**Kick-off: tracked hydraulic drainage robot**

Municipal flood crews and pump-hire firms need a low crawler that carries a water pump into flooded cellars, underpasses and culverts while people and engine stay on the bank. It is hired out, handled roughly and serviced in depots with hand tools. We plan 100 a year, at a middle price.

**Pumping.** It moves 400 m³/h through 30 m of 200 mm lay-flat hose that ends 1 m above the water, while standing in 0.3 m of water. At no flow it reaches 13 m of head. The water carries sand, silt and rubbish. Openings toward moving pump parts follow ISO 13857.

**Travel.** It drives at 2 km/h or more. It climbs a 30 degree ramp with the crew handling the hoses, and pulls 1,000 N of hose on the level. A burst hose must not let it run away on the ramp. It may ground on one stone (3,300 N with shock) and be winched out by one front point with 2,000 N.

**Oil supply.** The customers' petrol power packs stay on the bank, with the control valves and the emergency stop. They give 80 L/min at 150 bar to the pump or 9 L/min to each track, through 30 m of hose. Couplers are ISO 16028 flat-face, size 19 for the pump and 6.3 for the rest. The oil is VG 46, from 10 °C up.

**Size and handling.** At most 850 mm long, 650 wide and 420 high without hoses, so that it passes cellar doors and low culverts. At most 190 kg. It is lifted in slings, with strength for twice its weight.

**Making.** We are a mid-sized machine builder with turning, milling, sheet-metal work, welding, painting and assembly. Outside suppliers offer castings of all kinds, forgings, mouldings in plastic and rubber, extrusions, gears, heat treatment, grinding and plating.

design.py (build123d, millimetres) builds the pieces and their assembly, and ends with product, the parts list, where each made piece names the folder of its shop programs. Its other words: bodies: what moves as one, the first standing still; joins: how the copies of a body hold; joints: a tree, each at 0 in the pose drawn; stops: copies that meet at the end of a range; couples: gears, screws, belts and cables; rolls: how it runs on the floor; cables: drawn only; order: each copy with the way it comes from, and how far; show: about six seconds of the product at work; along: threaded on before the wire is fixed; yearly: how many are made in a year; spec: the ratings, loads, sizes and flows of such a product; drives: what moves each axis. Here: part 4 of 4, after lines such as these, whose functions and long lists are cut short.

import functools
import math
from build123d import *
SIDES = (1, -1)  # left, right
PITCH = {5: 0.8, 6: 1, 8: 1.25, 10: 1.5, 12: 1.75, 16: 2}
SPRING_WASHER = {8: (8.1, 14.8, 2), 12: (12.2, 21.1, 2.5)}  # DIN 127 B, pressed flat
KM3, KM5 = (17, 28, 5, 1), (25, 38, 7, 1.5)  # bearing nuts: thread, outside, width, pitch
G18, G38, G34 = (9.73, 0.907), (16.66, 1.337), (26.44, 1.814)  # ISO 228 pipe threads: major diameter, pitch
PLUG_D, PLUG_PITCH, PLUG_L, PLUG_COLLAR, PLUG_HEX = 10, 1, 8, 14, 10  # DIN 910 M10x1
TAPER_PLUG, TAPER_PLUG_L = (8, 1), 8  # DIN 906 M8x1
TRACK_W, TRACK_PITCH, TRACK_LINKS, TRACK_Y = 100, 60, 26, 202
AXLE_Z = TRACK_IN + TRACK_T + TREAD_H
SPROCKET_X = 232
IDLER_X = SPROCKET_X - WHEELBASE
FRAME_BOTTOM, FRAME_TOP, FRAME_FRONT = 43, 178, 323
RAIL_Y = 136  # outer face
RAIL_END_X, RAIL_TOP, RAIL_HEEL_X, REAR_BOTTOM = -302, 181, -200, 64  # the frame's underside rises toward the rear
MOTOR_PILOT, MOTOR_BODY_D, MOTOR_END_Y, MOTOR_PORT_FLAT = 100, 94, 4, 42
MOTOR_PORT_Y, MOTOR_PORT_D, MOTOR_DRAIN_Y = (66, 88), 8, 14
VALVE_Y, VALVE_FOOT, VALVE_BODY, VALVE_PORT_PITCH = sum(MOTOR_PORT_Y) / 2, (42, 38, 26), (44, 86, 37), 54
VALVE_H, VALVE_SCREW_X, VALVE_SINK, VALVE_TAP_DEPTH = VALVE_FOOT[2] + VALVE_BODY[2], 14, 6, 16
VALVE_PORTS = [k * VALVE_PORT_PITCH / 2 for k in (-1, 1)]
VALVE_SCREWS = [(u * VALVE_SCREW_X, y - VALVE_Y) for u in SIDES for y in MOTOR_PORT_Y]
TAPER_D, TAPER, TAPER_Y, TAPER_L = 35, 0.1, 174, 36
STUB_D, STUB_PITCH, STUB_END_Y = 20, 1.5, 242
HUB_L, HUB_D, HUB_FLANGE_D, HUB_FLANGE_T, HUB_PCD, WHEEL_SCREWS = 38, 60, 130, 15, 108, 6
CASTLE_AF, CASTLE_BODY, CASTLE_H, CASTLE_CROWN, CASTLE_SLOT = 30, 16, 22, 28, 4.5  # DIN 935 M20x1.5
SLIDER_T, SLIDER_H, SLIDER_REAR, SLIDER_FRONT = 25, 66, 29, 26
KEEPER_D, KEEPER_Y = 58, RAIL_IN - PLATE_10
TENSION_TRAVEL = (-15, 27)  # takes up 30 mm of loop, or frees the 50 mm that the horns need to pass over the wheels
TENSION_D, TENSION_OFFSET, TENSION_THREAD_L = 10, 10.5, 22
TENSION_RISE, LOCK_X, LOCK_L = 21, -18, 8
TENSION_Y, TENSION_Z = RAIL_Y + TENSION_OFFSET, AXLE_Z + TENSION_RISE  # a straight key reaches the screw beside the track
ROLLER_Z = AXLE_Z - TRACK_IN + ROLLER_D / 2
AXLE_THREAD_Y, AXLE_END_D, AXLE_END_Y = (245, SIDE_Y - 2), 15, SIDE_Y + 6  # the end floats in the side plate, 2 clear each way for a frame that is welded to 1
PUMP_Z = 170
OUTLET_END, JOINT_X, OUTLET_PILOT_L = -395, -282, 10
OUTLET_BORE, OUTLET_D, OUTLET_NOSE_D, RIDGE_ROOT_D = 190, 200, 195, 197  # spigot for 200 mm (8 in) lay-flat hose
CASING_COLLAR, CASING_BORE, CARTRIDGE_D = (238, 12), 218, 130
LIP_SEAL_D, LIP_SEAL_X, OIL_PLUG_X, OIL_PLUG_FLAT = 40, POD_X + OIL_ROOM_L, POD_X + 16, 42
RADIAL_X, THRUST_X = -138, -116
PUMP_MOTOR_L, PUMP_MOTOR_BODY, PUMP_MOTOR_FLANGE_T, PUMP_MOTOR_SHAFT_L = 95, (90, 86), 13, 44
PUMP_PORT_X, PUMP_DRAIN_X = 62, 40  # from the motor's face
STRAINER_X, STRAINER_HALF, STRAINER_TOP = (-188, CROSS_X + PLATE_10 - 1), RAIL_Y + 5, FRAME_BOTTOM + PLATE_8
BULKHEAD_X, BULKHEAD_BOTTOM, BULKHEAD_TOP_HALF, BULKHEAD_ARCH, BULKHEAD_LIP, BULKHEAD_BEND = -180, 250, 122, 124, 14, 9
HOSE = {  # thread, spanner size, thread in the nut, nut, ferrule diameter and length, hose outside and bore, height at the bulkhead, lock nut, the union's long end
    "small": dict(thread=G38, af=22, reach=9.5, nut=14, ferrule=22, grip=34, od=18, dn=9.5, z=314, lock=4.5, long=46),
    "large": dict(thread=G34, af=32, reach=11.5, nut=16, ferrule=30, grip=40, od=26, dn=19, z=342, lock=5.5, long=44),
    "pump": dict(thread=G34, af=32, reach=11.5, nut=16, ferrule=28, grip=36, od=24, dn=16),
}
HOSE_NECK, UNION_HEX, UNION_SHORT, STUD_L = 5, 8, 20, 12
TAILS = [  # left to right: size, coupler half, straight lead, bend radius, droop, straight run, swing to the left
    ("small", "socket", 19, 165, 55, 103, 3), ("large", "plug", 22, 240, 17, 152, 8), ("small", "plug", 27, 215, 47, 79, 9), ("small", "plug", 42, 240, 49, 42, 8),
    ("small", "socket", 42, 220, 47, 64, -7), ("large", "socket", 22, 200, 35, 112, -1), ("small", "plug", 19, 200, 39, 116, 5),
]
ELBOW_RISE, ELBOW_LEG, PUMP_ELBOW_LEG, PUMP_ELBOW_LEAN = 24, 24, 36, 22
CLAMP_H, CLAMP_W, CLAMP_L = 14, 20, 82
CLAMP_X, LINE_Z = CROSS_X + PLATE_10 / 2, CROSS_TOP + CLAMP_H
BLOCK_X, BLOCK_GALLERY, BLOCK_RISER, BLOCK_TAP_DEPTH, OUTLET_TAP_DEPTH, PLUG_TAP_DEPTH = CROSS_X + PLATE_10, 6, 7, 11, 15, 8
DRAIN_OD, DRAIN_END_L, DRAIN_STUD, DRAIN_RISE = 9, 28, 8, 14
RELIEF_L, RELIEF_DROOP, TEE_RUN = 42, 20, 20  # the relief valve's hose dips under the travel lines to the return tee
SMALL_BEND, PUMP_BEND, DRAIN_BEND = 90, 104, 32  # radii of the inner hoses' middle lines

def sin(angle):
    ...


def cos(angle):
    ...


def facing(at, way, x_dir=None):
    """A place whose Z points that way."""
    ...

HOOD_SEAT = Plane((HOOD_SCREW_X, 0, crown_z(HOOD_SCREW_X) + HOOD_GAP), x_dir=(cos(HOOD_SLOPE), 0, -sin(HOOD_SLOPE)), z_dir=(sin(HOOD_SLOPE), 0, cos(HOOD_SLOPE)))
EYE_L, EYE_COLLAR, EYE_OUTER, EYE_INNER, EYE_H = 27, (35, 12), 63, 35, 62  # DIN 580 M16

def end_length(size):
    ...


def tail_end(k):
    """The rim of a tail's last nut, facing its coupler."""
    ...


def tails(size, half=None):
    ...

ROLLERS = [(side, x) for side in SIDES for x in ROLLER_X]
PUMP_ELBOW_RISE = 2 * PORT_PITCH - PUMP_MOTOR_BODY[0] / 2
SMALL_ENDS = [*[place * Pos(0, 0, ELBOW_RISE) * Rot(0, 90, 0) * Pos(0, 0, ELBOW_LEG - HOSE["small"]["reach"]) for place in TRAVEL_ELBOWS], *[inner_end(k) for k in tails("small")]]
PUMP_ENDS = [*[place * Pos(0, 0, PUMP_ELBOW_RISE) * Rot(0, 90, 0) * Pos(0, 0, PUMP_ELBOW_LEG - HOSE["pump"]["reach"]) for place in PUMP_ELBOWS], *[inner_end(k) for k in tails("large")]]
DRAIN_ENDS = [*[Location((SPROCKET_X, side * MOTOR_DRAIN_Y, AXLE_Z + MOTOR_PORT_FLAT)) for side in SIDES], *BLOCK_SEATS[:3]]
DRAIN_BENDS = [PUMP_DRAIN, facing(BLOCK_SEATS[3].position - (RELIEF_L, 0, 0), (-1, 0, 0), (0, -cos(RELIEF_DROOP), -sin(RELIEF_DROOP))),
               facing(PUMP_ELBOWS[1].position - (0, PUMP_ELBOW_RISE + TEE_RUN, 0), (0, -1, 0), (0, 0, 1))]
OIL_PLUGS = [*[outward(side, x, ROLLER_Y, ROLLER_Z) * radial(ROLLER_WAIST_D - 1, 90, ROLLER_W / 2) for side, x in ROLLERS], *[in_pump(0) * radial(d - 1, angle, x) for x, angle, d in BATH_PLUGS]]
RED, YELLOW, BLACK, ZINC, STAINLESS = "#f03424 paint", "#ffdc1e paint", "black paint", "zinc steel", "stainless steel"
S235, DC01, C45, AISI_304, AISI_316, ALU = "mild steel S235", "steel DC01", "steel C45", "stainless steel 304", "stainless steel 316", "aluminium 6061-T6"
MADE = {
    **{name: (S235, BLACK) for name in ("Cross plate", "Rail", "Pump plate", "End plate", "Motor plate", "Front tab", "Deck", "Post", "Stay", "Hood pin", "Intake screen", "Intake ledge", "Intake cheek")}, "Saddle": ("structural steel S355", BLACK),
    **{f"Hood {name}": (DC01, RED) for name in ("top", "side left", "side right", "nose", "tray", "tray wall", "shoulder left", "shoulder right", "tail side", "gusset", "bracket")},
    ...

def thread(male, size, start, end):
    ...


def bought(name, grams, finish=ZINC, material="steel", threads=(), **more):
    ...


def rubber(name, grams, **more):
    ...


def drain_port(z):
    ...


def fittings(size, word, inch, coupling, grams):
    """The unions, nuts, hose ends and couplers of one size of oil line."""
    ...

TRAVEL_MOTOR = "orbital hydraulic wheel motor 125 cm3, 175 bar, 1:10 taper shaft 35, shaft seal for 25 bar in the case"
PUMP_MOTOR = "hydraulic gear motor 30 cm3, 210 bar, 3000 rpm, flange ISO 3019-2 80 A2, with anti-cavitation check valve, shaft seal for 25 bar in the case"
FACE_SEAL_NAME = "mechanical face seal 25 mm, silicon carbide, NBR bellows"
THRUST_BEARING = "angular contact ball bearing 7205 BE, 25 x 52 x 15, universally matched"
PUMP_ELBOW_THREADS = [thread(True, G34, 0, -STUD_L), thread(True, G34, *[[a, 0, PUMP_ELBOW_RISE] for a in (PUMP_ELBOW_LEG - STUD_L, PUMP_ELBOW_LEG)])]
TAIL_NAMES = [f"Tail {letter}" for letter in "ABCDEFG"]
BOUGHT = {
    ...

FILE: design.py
    "Saddle bolt": {"bought": "ISO4017 M8x20", "finish": "blackened steel"}, "Saddle washer": {"bought": "ISO7089 M8", "finish": "blackened steel"},  # black zinc flake
    "Track": bought("rubber track 100 x 60 x 26 links, steel cores and cords", 4600, "#383838 rubber", "rubber"),
    "Travel motor": bought(TRAVEL_MOTOR, 8600, BLACK, "cast iron", [thread(False, size, [x, MOTOR_PORT_FLAT, y], [x, MOTOR_PORT_FLAT - VALVE_TAP_DEPTH, y])
                                                                    for x, y, size in (*[(x, VALVE_Y + y, (6, PITCH[6])) for x, y in VALVE_SCREWS], (0, MOTOR_DRAIN_Y, G18))]),
    "Holding valve": bought("dual counterbalance valve for an orbital motor's port face, with its two O-rings, 20 L/min, set to 175 bar, G3/8", 850, "aluminium", ALU,
                            [thread(False, G38, [0, y, VALVE_H], [0, y, VALVE_H - OUTLET_TAP_DEPTH]) for y in VALVE_PORTS]),

    "Travel motor shaft": bought(TRAVEL_MOTOR, 900, "bright steel", threads=[thread(True, (STUB_D, STUB_PITCH), TAPER_Y + TAPER_L, STUB_END_Y)]),
    "Pump motor": bought(PUMP_MOTOR, 4200, BLACK, "cast iron", [*[thread(False, G34, [side * PUMP_MOTOR_BODY[0] / 2, 0, PUMP_PORT_X], [side * (PUMP_MOTOR_BODY[0] / 2 - STUD_L - 5), 0, PUMP_PORT_X]) for side in SIDES],
                                                                 thread(False, G18, *[[0, deep - PUMP_MOTOR_BODY[1] / 2, PUMP_DRAIN_X] for deep in (0, STUD_L)])]),
    "Pump motor shaft": bought(PUMP_MOTOR, 280, "bright steel"),
    "Coupling": bought("jaw coupling hub, size 24, steel, bore 20 H7 with keyway", 340, "blackened steel"),
    "Coupling spider": bought("jaw coupling spider, size 24, polyurethane 64 Shore D, 75 N m, 150 at most", 18, "green plastic", "TPU"),
    "Thrust bearing outer": bought(THRUST_BEARING, 85, "ground steel", "bearing steel 100Cr6"),
    "Thrust bearing inner": bought(THRUST_BEARING, 45, "ground steel", "bearing steel 100Cr6"),
    "Bearing nut": bought("self-locking bearing nut KM5, M25x1.5", 27, threads=[thread(False, (KM5[0], KM5[3]), 0, KM5[2])]),
    "Roller nut": bought("bearing nut KM3, M17x1, stainless", 12, STAINLESS, AISI_304, [thread(False, (KM3[0], KM3[3]), 0, KM3[2])]),
    "Motor rivet": bought("round-head grooved pin ISO 8746 2.5 x 6, stainless", 0.4, STAINLESS, AISI_304),
    "Face seal rotor": bought(FACE_SEAL_NAME, 60, STAINLESS, AISI_316),
    "Face seal seat": bought(FACE_SEAL_NAME, 20, "dark grey", "silicon carbide"),
    "Band clamp": bought("V-band clamp 230 with toggle latch", 130, STAINLESS, AISI_304, flexible=True),
    "Roller seal": rubber("twin-lip shaft seal 25 x 47 x 10, type DC, nbr, stainless springs", 22),
    "Pump lip seal": rubber("rotary shaft seal 25 x 40 x 7, type A, nbr", 12),
    "Idler seal": rubber("twin-lip shaft seal 35 x 58 x 10, type DC, nbr, stainless springs", 30),
    "Plug seal": rubber("bonded seal M10, 10.7 x 16 x 1.5, nitrile, 400 bar", 1),
    "Grommet": rubber("rubber locating bush, bore 10, snaps into 1.5 mm sheet", 1),
    "Plug": bought("screw plug DIN910 M10x1, steel, hexagon head 10", 12, threads=[thread(True, (PLUG_D, PLUG_PITCH), 0, -PLUG_L)]),
    "Oil plug": bought("taper screw plug DIN906 M8x1, stainless, hexagon socket 4", 2.5, STAINLESS, AISI_316, [thread(True, TAPER_PLUG, 0, -TAPER_PLUG_L)]),
    "Tension screw": bought("socket head screw DIN912 M10x80, threaded to the head, zinc-plated", 52, threads=[thread(True, (TENSION_D, PITCH[TENSION_D]), 0, -80)]),
    "Lock screw": bought("set screw with brass tip M6 x 8, socket 3, stainless", 1, STAINLESS, AISI_316, [thread(True, (6, PITCH[6]), 0, 1.4 - LOCK_L)]),
    **{f"Spring washer M{d}": bought(f"spring lock washer M{d}, DIN 127 B, {bore} x {outside} x {t}", grams) for (d, (bore, outside, t)), grams in zip(SPRING_WASHER.items(), (1.6, 4))},
    "Towing eye": bought("eye bolt DIN580 M16, 700 kg, steel C15E, zinc-plated", 273, threads=[thread(True, (16, PITCH[16]), 0, -EYE_L)]),
    "Key": bought("parallel key DIN6885 A 6 x 6 x 28, steel C45", 8, "bright steel", C45),
    "Impeller key": bought("parallel key DIN6885 A 6 x 6 x 36, stainless A4", 10, STAINLESS, AISI_316),
    "Castle nut": bought("castle nut DIN935 M20x1.5", 67, threads=[thread(False, (STUB_D, STUB_PITCH), 0, CASTLE_BODY)]),
    "Split pin": bought("opened split pin ISO1234 4 x 40, zinc-plated steel", 4, set=True),
    "Axle circlip": bought("shaft circlip DIN 471 25 x 1.2, groove 23.9 x 1.3", 2, "blackened steel", "spring steel", flexible=True),
    "Cap circlip": bought("bore circlip DIN 472 52 x 2, groove 55 x 2.15, stainless", 9, "blackened steel", "stainless spring steel 301", flexible=True),
    "Heavy washer M10": bought("hardened clamping washer DIN 6340 M10, 10.5 x 28 x 4", 17),
    "Clamp washer": bought("wide washer ISO 7093 M6, 6.4 x 18 x 1.6", 3),
    **fittings("small", "Small", "3/8", 6.3, 72), **fittings("large", "Large", "3/4", 19, 150),
    "Travel elbow": bought("adjustable 90 degree elbow G3/8, with O-ring and lock nut", 95, threads=[thread(True, G38, 0, -STUD_L), thread(True, G38, *[[a, 0, ELBOW_RISE] for a in (ELBOW_LEG - STUD_L, ELBOW_LEG)])]),
    "Pump elbow": bought("adjustable 90 degree elbow G3/4, with O-ring and lock nut", 235, threads=PUMP_ELBOW_THREADS),
    "Return tee": bought("adjustable run tee G3/4, with O-ring and lock nut, its run reduced to a G1/8 port", 255, threads=[*PUMP_ELBOW_THREADS, drain_port(PUMP_ELBOW_RISE + TEE_RUN)]),
    "Pump hose end": bought("crimped hose end DN16 with G3/4 swivel nut", 135, threads=[thread(False, G34, 0, HOSE["pump"]["reach"])]),
    "Case relief valve": bought("in-line check valve G1/8 male to female, zinc-plated steel, with captive seal, opens at 3 bar, 12 L/min, 350 bar", 45, threads=[thread(True, G18, 0, -DRAIN_STUD), drain_port(RELIEF_L)]),
    "Drain hose bend": bought("crimped 90 degree hose end DN5 with G1/8 swivel stud and captive seal", 38, threads=[thread(True, G18, 0, -DRAIN_STUD)]),
    "Drain hose end": bought("crimped hose end DN5 with G1/8 swivel stud and captive seal", 27, threads=[thread(True, G18, 0, -DRAIN_STUD)]),
    **{name: bought("hydraulic hose DN10 2SC, 330 bar, bend radius 65" if tail[0] == "small" else "hydraulic hose DN19 2SC, 215 bar, bend radius 120", 110 if tail[0] == "small" else 220, "#404040 rubber", "rubber with wire braid", flexible=True) for name, tail in zip(TAIL_NAMES, TAILS)},
}


def some(name, count, group=0, first=1):
    """The names of count copies: the first group of them, or a later one."""
    return [f"{name}-{first + group * count + k}" for k in range(count)]


def one(name, k=0):
    return f"{name}-{k + 1}"


def way(place):
    return [round(v, 4) for v in Plane(place).z_dir]


def put(copies, come=None, travel=60):
    step = {"put": [copies] if isinstance(copies, str) else copies}
    return {**step, "from": list(come), "travel": travel} if come else step


def group(name, steps, come, travel):
    return [{"group": name, "steps": steps}, put(f"@{name}", come, travel)]


def mouth(place, length, sign=1):
    """Where a hose leaves (1) or enters (-1) a ferrule."""
    return ["frame", [round(v, 2) for v in (place * Pos(0, 0, length)).position], [sign * v for v in way(place)]]


UP, DOWN, FORE, AFT, LEFT, RIGHT = (0, 0, 1), (0, 0, -1), (1, 0, 0), (-1, 0, 0), (0, 1, 0), (0, -1, 0)
HANDS = [(0, "left", LEFT, RIGHT), (1, "right", RIGHT, LEFT)]  # index, name, outward, inward
bodies, joints, couples, joins, locked, drives, running_gear, travel_drives, side_plates = {"frame": []}, [], [], [], [], [], [], [], []
for s, hand, out, inb in HANDS:
    side = SIDES[s]
    track = one("Track", s)
    bodies[f"{hand} sprocket"] = [*[one(n, s) for n in ("Travel motor shaft", "Key", "Sprocket hub", "Sprocket", "Hub washer", "Castle nut", "Split pin")], *some("Sprocket screw", WHEEL_SCREWS, s)]
    bodies[f"{hand} slider"] = [*[one(n, s) for n in ("Slider", "Idler axle", "Keeper", "Lock screw", "Axle circlip")], *some("Idler bearing inner", 2, s)]
    bodies[f"{hand} clamp"] = [one("Clamp bolt", s)]
    bodies[f"{hand} tension screw"] = [one("Tension screw", s), one("Tension nut", s)]
    bodies[f"{hand} idler"] = [*[one(n, s) for n in ("Idler hub", "Idler disc", "Idler seal", "Idler cap", "Cap circlip", "O-ring 48", "Plug", "Plug seal")], *some("Idler screw", WHEEL_SCREWS, s), *some("Idler bearing outer", 2, s)]
    joints += [
        {"name": f"{hand} track", "type": "hinge", "on": "frame", "moves": f"{hand} sprocket", "at": [SPROCKET_X, side * TRACK_Y, AXLE_Z], "axis": LEFT},
        {"name": f"{hand} tension screw", "type": "hinge", "on": "frame", "moves": f"{hand} tension screw", "at": [RAIL_END_X, side * TENSION_Y, TENSION_Z], "axis": FORE, "range": [-t * 360 / PITCH[TENSION_D] for t in TENSION_TRAVEL[::-1]],
         "holds_by": [one("Lock screw", s), one("Tension screw", s)], "after": {f"{hand} clamp": 180}},
        {"name": f"{hand} tension", "type": "slide", "on": "frame", "moves": f"{hand} slider", "at": [IDLER_X, side * RAIL_Y, AXLE_Z], "axis": FORE, "range": TENSION_TRAVEL},
        {"name": f"{hand} clamp", "type": "screw", "on": f"{hand} slider", "moves": f"{hand} clamp", "at": [IDLER_X, side * KEEPER_Y, AXLE_Z], "axis": inb, "pitch": PITCH[16], "range": [0, 180]},  # half a turn from below frees the slider
        {"name": f"{hand} idler", "type": "hinge", "on": f"{hand} slider", "moves": f"{hand} idler", "at": [IDLER_X, side * TRACK_Y, AXLE_Z], "axis": LEFT},
    ]
    couples += [{"follows": f"{hand} tension", "drive": f"{hand} tension screw", "ratio": -PITCH[TENSION_D] / 360, "between": [one("Slider", s), one("Tension screw", s)]},
                {"follows": f"{hand} idler", "drive": f"{hand} track", "between": [one("Idler disc", s), one("Sprocket", s)], "belt": track}]
    # 125 cm3 gives 200 N m at 120 bar and 240 at the relief; 30 degrees and 1,000 N of hose drag ask 110. 9 L/min turns it at 67 rpm, which is 2.4 km/h.
    # The counterbalance valve on the motor holds it on a slope, also if a hose bursts. There is no brake: for a long run on a ramp it is tied off by its eyes, as the motor's own leakage lets it creep.
    drives.append({"joint": f"{hand} track", "by": [one("Travel motor", s), one("Travel motor shaft", s)], "rated": 200, "peak": 240, "speed": 400})
    joins += [[one(a, s), one(b, s) if b not in ("Cross plate", "Pump plate", "Intake screen") else one(b), "weld"] for a, b in (
        ("Rail", "Cross plate"), ("Rail", "End plate"), ("Rail", "Pump plate"), ("Motor plate", "Cross plate"), ("Front tab", "Motor plate"), ("Deck", "Rail"), ("Post", "Rail"), ("Post", "Deck"), ("Stay", "Rail"), ("Hood pin", "Front tab"),
        ("Rail", "Intake screen"), ("Intake ledge", "Rail"), ("Intake cheek", "Rail"))]
    joins.append([one("Tension nut", s), one("Tension screw", s), "glue"])  # strong thread lock: the nut is the screw's collar
    locked += [(some("Sprocket screw", WHEEL_SCREWS, s), one("Sprocket hub", s)), (some("Idler screw", WHEEL_SCREWS, s), one("Idler hub", s)), (some("Motor bolt", 4, s), one("Motor plate", s)),
               (some("Lug bolt", 4, s), one("Outer plate", s)), (some("Saddle bolt", 2, s), one("End plate", s)), ([one("Towing eye", s)], one("Front tab", s)),
               (some("Strainer screw", 3, s), one("Rail", s)), *[([one("Axle bolt", r), one("Roller nut", r)], one("Roller axle", r)) for r in (2 * s, 2 * s + 1)]]
    joins += [[one("Idler seal", s), one("Idler hub", s), "press"], [one("Idler cap", s), one("Idler hub", s), "glue"], [one("Idler axle", s), one("Slider", s), "press"], *[[b, one("Travel motor", s), "press"] for b in some("Motor rivet", 2, s)],
              *[[b, one("Idler hub", s), "press"] for b in some("Idler bearing outer", 2, s)], *[[b, one("Idler axle", s), "press"] for b in some("Idler bearing inner", 2, s)]]
    joins += [[a, b, "weld"] for a, b in (
        (f"Hood side {hand}-1", "Hood top-1"), (f"Hood side {hand}-1", "Hood nose-1"), (f"Hood shoulder {hand}-1", f"Hood side {hand}-1"), (f"Hood shoulder {hand}-1", one("Hood tail side", s)),
        (one("Hood tail side", s), "Hood top-1"), (one("Hood gusset", s), one("Hood tail side", s)), (one("Hood gusset", s), "Hood top-1"))]
    travel_drives += [
        *group(f"{hand} motor", [put([one("Travel motor", s), one("Travel motor shaft", s)]), put(some("Motor rivet", 2, s), (-side, 0, 0), 10)], out, 200),
        put(some("Washer M12", 4, s), out), put(some("Motor bolt", 4, s), out, 70), put(one("Key", s), (-side, 0, 0), 20),
        *group(f"{hand} sprocket", [put(one("Sprocket hub", s)), put(one("Sprocket", s), out), put(some("Sprocket screw", WHEEL_SCREWS, s), out)], out, 90),
        put(one("Hub washer", s), out), put(one("Castle nut", s), out), put(one("Split pin", s), (-side, 0, 0), 45),
        {"put": [track], "in_place": "wound"},  # the endless track is laid over the sprocket and then over the idler, which is run forward for it
    ]
    running_gear += [put(some("Roller axle", 2, s), out, 140), put(some("Heavy washer M10", 2, s), inb, 20), put(some("Axle bolt", 2, s), inb, 40)]
    for r in (2 * s, 2 * s + 1):
        name, outers, inners, seals = f"{hand} roller {r % 2 + 1}", some("Roller bearing outer", 2, r), some("Roller bearing inner", 2, r), some("Roller seal", 2, r)
        bodies[name] = [one("Roller", r), one("Oil plug", r), *outers, *seals]
        joints.append({"name": name, "type": "hinge", "on": "frame", "moves": name, "at": [ROLLERS[r][1], side * TRACK_Y, ROLLER_Z], "axis": LEFT})
        couples.append({"follows": name, "drive": f"{hand} track", "between": [one("Roller", r), one("Sprocket", s)], "belt": track})
        joins += [*[[b, one("Roller", r), "press"] for b in outers + seals], *[[b, one("Roller axle", r), "press"] for b in inners]]
        running_gear += [*group(name, [put(one("Roller", r)), put([outers[0], inners[0]], inb), put(one("Roller spacer", r), out, 80), put([outers[1], inners[1]], out), put(seals[0], inb), put(seals[1], out)], out, 130),
                         put(one("O-ring 13", r), out, 30), put(one("Roller collar", r), out), put(one("Roller nut", r), out, 30), put(one("Oil plug", r), UP, 20)]
    outers, inners = some("Idler bearing outer", 2, s), some("Idler bearing inner", 2, s)
    # No press force passes the balls: the bare axle goes into its slider first, then into the inboard bearing, whose inner ring stands on a sleeve
    # through the open hub. The outboard bearing follows under a dolly that bears on both its rings, with hub and slider both backed.
    running_gear += [
        *group(f"{hand} idler", [
            put(one("Idler hub", s)), put(one("Idler disc", s), out), put(some("Idler screw", WHEEL_SCREWS, s), out), put([outers[0], inners[0]], inb), put(one("Idler seal", s), inb),
            *group(f"{hand} axle", [put(one("Slider", s)), put(one("Idler axle", s), out)], inb, 90), put([outers[1], inners[1]], out), put(one("Axle circlip", s), out),
            *group(f"{hand} cap", [put(one("Idler cap", s)), put(one("O-ring 48", s), out, 20)], out, 40),
            put(one("Cap circlip", s), out, 20), put(one("Plug seal", s), out, 20), put(one("Plug", s), out, 30)], out, 140),
        put(one("Keeper", s), inb, 20), put(one("Clamp bolt", s), inb, 45),
        put(one("Tension nut", s), UP, 90), put(one("Washer M10", 4 + s), AFT, 20), put(one("Tension screw", s), AFT, 100), put(one("Lock screw", s), UP, 50),
    ]
    side_plates += [put(one("Inner plate", s), out), put(one("Outer plate", s), out), put(some("Washer M12", 4, 2 + s), out), put(some("Spring washer M12", 4, s), out), put(some("Side bolt", 4, s), out),
                    put(one("Nameplate", s), out), put(some("Button screw M5", 2, s), out)]
    for k in (2 * s, 2 * s + 1):
        joins.append([one("Lug ear", k), one("Lug foot", k), "weld"])
        side_plates += group(f"lug {k + 1}", [put(one("Lug foot", k)), put(one("Lug ear", k), UP)], UP, 60)
    side_plates += [put(some("Washer M8", 4, s), UP, 100), put(some("Spring washer M8", 4, s), UP, 100), put(some("Lug bolt", 4, s), UP, 110)]

bodies["rotor"] = ["Pump shaft-1", "Radial bearing inner-1", *some("Thrust bearing inner", 2), "Bearing nut-1", "Face seal rotor-1", "Thrust collar-1", "Impeller-1", "Impeller key-1", "Impeller washer-1", "Impeller nut-1",
                   *some("Coupling", 2), "Coupling spider-1", "Pump motor shaft-1", *some("Key", 2, first=3)]
joints.append({"name": "impeller", "type": "hinge", "on": "frame", "moves": "rotor", "at": [THRUST_X, 0, PUMP_Z], "axis": AFT})
# 30 cm3 gives 64 N m at 150 bar, and 80 L/min turns it at 2,520 rpm. Blades of 306 mm lead then give about 500 m3/h at no head and about 13 m at no flow: the two ends of the curve.
# 30 m of lay-flat hose, the outlet's grille and 1 m of lift ask 3.4 m, which holds it near 400 m3/h. The intake's 64,500 mm2 then run at 1.7 m/s and cost 0.8 m; the throat runs at 8.3 m/s and needs 8.1 m of suction head.
# In 0.3 m of water the top tips have 9.3 m, and 9.0 with a quarter of the holes covered; 500 m3/h needs 2 m of depth. The top holes have 0.18 m of cover against a velocity head of 0.15.
# All is worked out from the mean streamline, not measured. If it draws a vortex in shallow water, the pump is slowed.
drives.append({"joint": "impeller", "by": ["Pump motor-1", "Pump motor shaft-1"], "rated": 64, "peak": 85, "speed": 15120})
locked += [(some("Carrier screw", 4) + some("Adapter screw", 4), "Pod-1"), (some("Pump motor screw", 2), "Motor adapter-1"),
           ([screw for name in ("Flange screw", "Pump bolt", "Bell screw") for screw in some(name, 4)], "Casing-1")]
joins += [
    *[[screw, piece, "glue"] for screws, piece in locked for screw in screws],  # medium thread lock, which hand tools undo
    *[[b, "Pump shaft-1", "press"] for b in ("Radial bearing inner-1", *some("Thrust bearing inner", 2))], ["Pump lip seal-1", "Pod-1", "press"],
    ["Coupling-1", "Pump shaft-1", "press"], ["Coupling-2", "Pump motor shaft-1", "press"],
    ["Face seal rotor-1", "Pump shaft-1", "press"], ["Face seal seat-1", "Seal carrier-1", "press"],  # both grip by their rubber, and the seal's spring keeps the seat on its shoulder
    ["Band clamp-1", "Bell-1", "clamp"], ["Band clamp-1", "Outlet-1", "clamp"], ["Saddle liner-1", "Saddle-1", "glue"], ["Outlet grille-1", "Outlet-1", "weld"],
    *[[a, b, "weld"] for a, b in (("Hood nose-1", "Hood top-1"), ("Hood tray-1", "Hood top-1"), ("Hood tray-1", "Hood nose-1"), ("Hood tray wall-1", "Hood tray-1"), ("Hood tray wall-1", "Hood top-1"), ("Hood bracket-1", "Hood nose-1"))],
]

tail_steps = []
for k, (size, half, *_) in enumerate(TAILS):
    word, hose = size.capitalize(), one(TAIL_NAMES[k])
    first, last = some(f"{word} hose end", 2, tails(size).index(k), 1 + len(SMALL_ENDS) * (size == "small"))
    joins += [[first, hose, "crimp"], [last, hose, "crimp"]]
    tail_steps += [{"group": TAIL_NAMES[k], "steps": [put(hose), put(first, FORE), put(last, way(tail_end(k))), put(one(f"{word} {half}", tails(size, half).index(k)), way(tail_end(k)))]},
                   {"put": [f"@{TAIL_NAMES[k]}"], "path": [[-14, 0, 0], [0, -200, 0]]}]  # a tail bends, and is offered from the rear

order = [
    # The plates locate each other by their tenons. The centre plate, bolted between the front tabs, holds the motor plates parallel while they are welded, and a mandrel through their bores holds them in line.
    *group("frame", [put("Pump plate-1"), put("Intake screen-1", FORE), put("Rail-1", LEFT), put("Rail-2", RIGHT), *[put(one(name, s), inb, 20) for name in ("Intake cheek", "Intake ledge") for s, _, _, inb in HANDS],
                     put("Cross plate-1", FORE), put(some("End plate", 2), AFT), put(some("Motor plate", 2), FORE), put(some("Front tab", 2), FORE),
                     put("Deck-1", LEFT), put("Deck-2", RIGHT), put("Post-1", LEFT), put("Post-2", RIGHT), put(some("Stay", 2), AFT), put(some("Hood pin", 2), FORE)], None, 0),
    put("Centre plate-1", UP, 200), put(some("Washer M16", 4), FORE), put(some("Front bolt", 4), FORE), put(some("Towing eye", 2), FORE),
    *running_gear,
    *group("pump", [
        put("Casing-1"), put("Bell-1", AFT), put(some("Bell screw", 4), AFT, 100),  # the bell is bedded in sealant, which also keeps the two metals apart
        *group("cartridge", [
            put("Pod-1"),
            *group("shaft", [put("Pump shaft-1"), put(["Radial bearing outer-1", "Radial bearing inner-1"], AFT, 160), put(["Thrust bearing outer-1", "Thrust bearing inner-1"], FORE, 90),
                             put(["Thrust bearing outer-2", "Thrust bearing inner-2"], FORE, 90), put("Bearing nut-1", FORE), put("Key-3", LEFT, 20)], FORE, 230),
            put("Pump lip seal-1", AFT, 150),
            *group("carrier", [put("Seal carrier-1"), put("Face seal seat-1", AFT), put("O-ring 48-3", FORE, 20)], AFT, 130),
            put(some("Carrier screw", 4), AFT, 130), put("Face seal rotor-1", AFT, 110), put("Thrust collar-1", AFT, 80), put("Impeller key-1", LEFT, 20),
            put("Plug seal-5", DOWN, 30), put("Plug-5", DOWN, 40), put("Plug seal-4", UP, 30), put("Plug-4", UP, 40),
            *group("adapter", [put("Motor adapter-1"), put("O-ring 48-4", AFT, 20), put("O-ring 126-1", AFT, 80), put("Oil plug-6", DOWN, 20)], FORE, 70),
            put(some("Adapter screw", 4), FORE, 120), put("Coupling-1", FORE, 100), put("Coupling spider-1", FORE, 70)], FORE, 300),
        put(some("Flange screw", 4), FORE),
        put("Impeller-1", AFT, 90), put("Impeller washer-1", AFT), put("Impeller nut-1", AFT),
        *group("pump motor", [put(["Pump motor-1", "Pump motor shaft-1"]), put("O-ring 76-1", AFT), put("Key-4", LEFT, 20), put("Coupling-2", AFT)], FORE, 70), put(some("Pump motor screw", 2), FORE, 130),
        put("Oil plug-5", way(OIL_PLUGS[4]), 20), put("Drain hose bend-1", DOWN, 30)], UP, 280),
    put(some("Washer M10", 4), FORE, 10), put(some("Pump bolt", 4), FORE, 35), put("Pump elbow-1", LEFT, 15), put("Return tee-1", RIGHT, 15), put("Drain hose bend-3", RIGHT, 9),
    put("Strainer-1", DOWN, 20), put(some("Strainer screw", 6), DOWN, 30),
    *travel_drives,
    *group("outlet", [put("Outlet-1"), put("Outlet grille-1", AFT, 20), put("O-ring 204-1", FORE, 20)], AFT, 110), {"put": ["Band clamp-1"], "in_place": "opened"},
    *group("saddle", [put("Saddle-1"), put("Saddle liner-1", UP, 140)], AFT, 90), put(some("Saddle washer", 4), AFT), put(some("Saddle bolt", 4), AFT),
    *group("bulkhead", [put("Bulkhead-1"), put(some("Small union", 5) + some("Large union", 2), AFT), put(some("Small lock nut", 5) + some("Large lock nut", 2), FORE)], UP, 150),
    put(some("Washer M8", 4, 2), AFT, 20), put(some("Bulkhead bolt", 4), AFT, 30),
    *group("drain block", [put("Drain block-1"), put("Plug seal-3", RIGHT, 20), put("Plug-3", RIGHT, 30), put("Case relief valve-1", AFT, 30), put("Drain hose bend-2", AFT, 20), put("Travel elbow-5", UP, 30)], UP, 80), put(some("Block screw", 2), FORE),
    *[put(one("Drain hose end", k), way(place), 20) for k, place in enumerate(DRAIN_ENDS)],
    put(some("Holding valve", 2), UP), put(some("Valve screw", 8), UP, 80), put(some("Travel elbow", 4), UP), put(["Hose clamp-1", "Hose clamp-3"], UP),
    *[put(one(name, k), way(place), 20) for name, places in (("Small hose end", SMALL_ENDS), ("Pump hose end", PUMP_ENDS)) for k, place in enumerate(places)],
    put(["Hose clamp-2", "Hose clamp-4"], UP), put(some("Clamp washer", 2), UP), put(some("Clamp screw", 2), UP),
    *tail_steps, *side_plates,
    {"group": "hood", "steps": [
        put("Hood top-1"), put("Hood tray-1", DOWN), put("Hood tray wall-1", AFT), put("Hood tail side-1", LEFT), put("Hood tail side-2", RIGHT), put("Hood side left-1", LEFT), put("Hood side right-1", RIGHT),
        put("Hood shoulder left-1", (-0.7, 0.7, 0), 120), put("Hood shoulder right-1", (-0.7, -0.7, 0), 120), put(some("Hood gusset", 2), AFT), put("Hood nose-1", FORE, 100), put("Hood bracket-1", AFT), put(some("Grommet", 2), AFT, 20)]},
    {"put": ["@hood"], "path": [[22, 0, 0], [0, 0, 220]]}, put(some("Hood screw", 2), way(Location(HOOD_SEAT)), 30),
]

# The robot has no electrics. One supply: oil from the power unit, 80 L/min at 150 bar, whose valves, relief valve and stop button stay on the bank.
# Tails A and C drive the left travel motor, E and G the right one (DN10, 9 L/min); B and F are the pump motor's pressure and return (DN19); D is the case drain of all three.
# In the tether the drain is DN19 and the return DN25: all 5.6 L/min of slip then ask 2 bar over 30 m and a bank of 3 m, with VG 46 at 20 C.
# If D is throttled, left uncoupled or taken for a pressure line, the drain block's relief valve opens into the return F, 3 bar above it: 13 bar at 20 C and 20 at 10 C, under the seals' 25. No oil line opens to the water.
# Inner hoses and their least radius inside the bend: DN10 2SC, 65; DN16 compact 2SC, 90; DN5 thermoplastic, 25. Those under pressure leave each ferrule straight for 27 mm or more.
cables = []


def lay(d, *through):
    cables.append({"d": d, "finish": "black rubber", "through": list(through)})


def via(at, heading):
    return ["frame", [round(v, 2) for v in at], [round(v, 4) for v in heading]]


def bend(start, heading, toward, r, angle):
    """The start, the middle and the end of a bend of radius r that turns from its heading toward a direction square to it."""
    start, heading, toward = Vector(start), Vector(heading), Vector(toward)
    return [via(start + heading * r * sin(a) + toward * r * (1 - cos(a)), heading * cos(a) + toward * sin(a)) for a in (0, angle / 2, angle)]


small_end, pump_end = end_length("small"), end_length("pump")
for k, port in enumerate((1, 0, 3, 4, 2)):  # the four travel lines and the drain rise over the pump's casing in an S
    first, last = mouth(SMALL_ENDS[k], small_end), mouth(SMALL_ENDS[5 + port], small_end, -1)
    start = Vector(CLAMP_X - CLAMP_W / 2 - 5 if k < 4 else first[1][0] - 27, *first[1][1:])
    step = Vector(0, *last[1][1:]) - Vector(0, *first[1][1:])
    angle = math.degrees(math.acos(1 - step.length / (2 * SMALL_BEND)))
    end = start + step + Vector(AFT) * 2 * SMALL_BEND * sin(angle)
    level = [[word, at, [-v for v in heading]] for word, at, heading in bend(end, FORE, -step.normalized(), SMALL_BEND, angle)[1::-1]]
    lay(HOSE["small"]["od"], first, *bend(start, AFT, step.normalized(), SMALL_BEND, angle), *level, last)
for k in range(2):
    first, last, turn = mouth(PUMP_ENDS[k], pump_end), mouth(PUMP_ENDS[2 + k], pump_end, -1), 90 - PUMP_ELBOW_LEAN
    lead = (last[1][2] - first[1][2] - PUMP_BEND * (1 - cos(turn))) / sin(turn)
    lay(HOSE["pump"]["od"], first, *bend(Vector(first[1]) + Vector(first[2]) * lead, first[2], (-sin(turn), 0, -cos(turn)), PUMP_BEND, turn), last)
for k in range(2):
    first = mouth(DRAIN_ENDS[k], DRAIN_END_L)
    lay(DRAIN_OD, first, *bend((*first[1][:2], LINE_Z - DRAIN_BEND), UP, AFT, DRAIN_BEND, 90), mouth(DRAIN_ENDS[2 + k], DRAIN_END_L, -1))
motor, relief, tee = (mouth(place * facing((0, 0, DRAIN_RISE), FORE), DRAIN_END_L, sign) for place, sign in zip(DRAIN_BENDS, (1, 1, -1)))
last = mouth(DRAIN_ENDS[4], DRAIN_END_L, -1)
lay(DRAIN_OD, motor, *bend((last[1][0] - DRAIN_BEND, *motor[1][1:]), FORE, UP, DRAIN_BEND, 90), last)  # through the cross plate's window
level = bend(*relief[1:], (0, -sin(RELIEF_DROOP), cos(RELIEF_DROOP)), DRAIN_BEND, RELIEF_DROOP)[-1]
lay(DRAIN_OD, relief, level, *bend((tee[1][0], tee[1][1] + DRAIN_BEND, level[1][2]), RIGHT, DOWN, DRAIN_BEND, 90)[:2], tee)  # over the pump motor to the return

pieces = {name: {"folder": name.lower().replace(" ", "_"), "material": material, "finish": finish} for name, (material, finish) in MADE.items()}
pieces["Roller axle"]["threads"] = [thread(True, (KM3[0], KM3[3]), *[y - RAIL_Y for y in AXLE_THREAD_Y[::-1]])]
pieces["Slider"]["threads"] = [thread(False, (TENSION_D, PITCH[TENSION_D]), *[[x - SLIDER_REAR, up * TENSION_RISE, TENSION_OFFSET] for x in (0, TENSION_THREAD_L)]) for up in SIDES]

product = {
    "name": "Tracked hydraulic drainage robot",
    "yearly": 100,
    "pieces": {**pieces, **BOUGHT},
    "bodies": bodies,
    "joins": joins,
    "joints": joints,
    "couples": couples,
    "drives": drives,
    "stops": [{"joint": f"{hand} tension", "at": at, "between": [one("Slider", s), one("Rail", s)]} for s, hand, *_ in HANDS for at in TENSION_TRAVEL],
    "rolls": {"along": FORE, "wheels": [[f"{hand} track", one("Sprocket", s)] for s, hand, *_ in HANDS]},
    "cables": cables,
    "order": order,
    "show": [{"move": {"roll": 400}, "seconds": 2}, {"move": {"impeller": 2160}, "seconds": 2.5, "steady": True}, {"move": {"roll": 0}, "seconds": 1.5}],
    "spec": {
        "size": [None, 580, 370], "grams": 160000,
        "flows": [{"of": "water", "bar": 1.3, "in": [OIL_PLUG_X + 20, 0, PUMP_Z - CASING_BORE / 2 + 5], "out": [OUTLET_END + 27, 0, PUMP_Z - OUTLET_BORE / 4], "bore": 25}],
        "loads": [*[{"joint": f"{hand} track", "newton_metres": 200} for _, hand, *_ in HANDS], {"joint": "impeller", "newton_metres": 64},
                  {"on": "Strainer-1", "newtons": 3300, "way": UP, "at": [sum(STRAINER_X) / 2, 0, FRAME_BOTTOM]},  # grounded on a brick, with twice its weight
                  {"on": "Lug ear-1", "newtons": 1660, "way": UP}, {"on": "Towing eye-1", "newtons": 2000, "way": FORE}, {"on": "Bulkhead-1", "newtons": 1000, "way": AFT, "at": [BULKHEAD_X, 0, HOSE["large"]["z"]]}],
    },
}
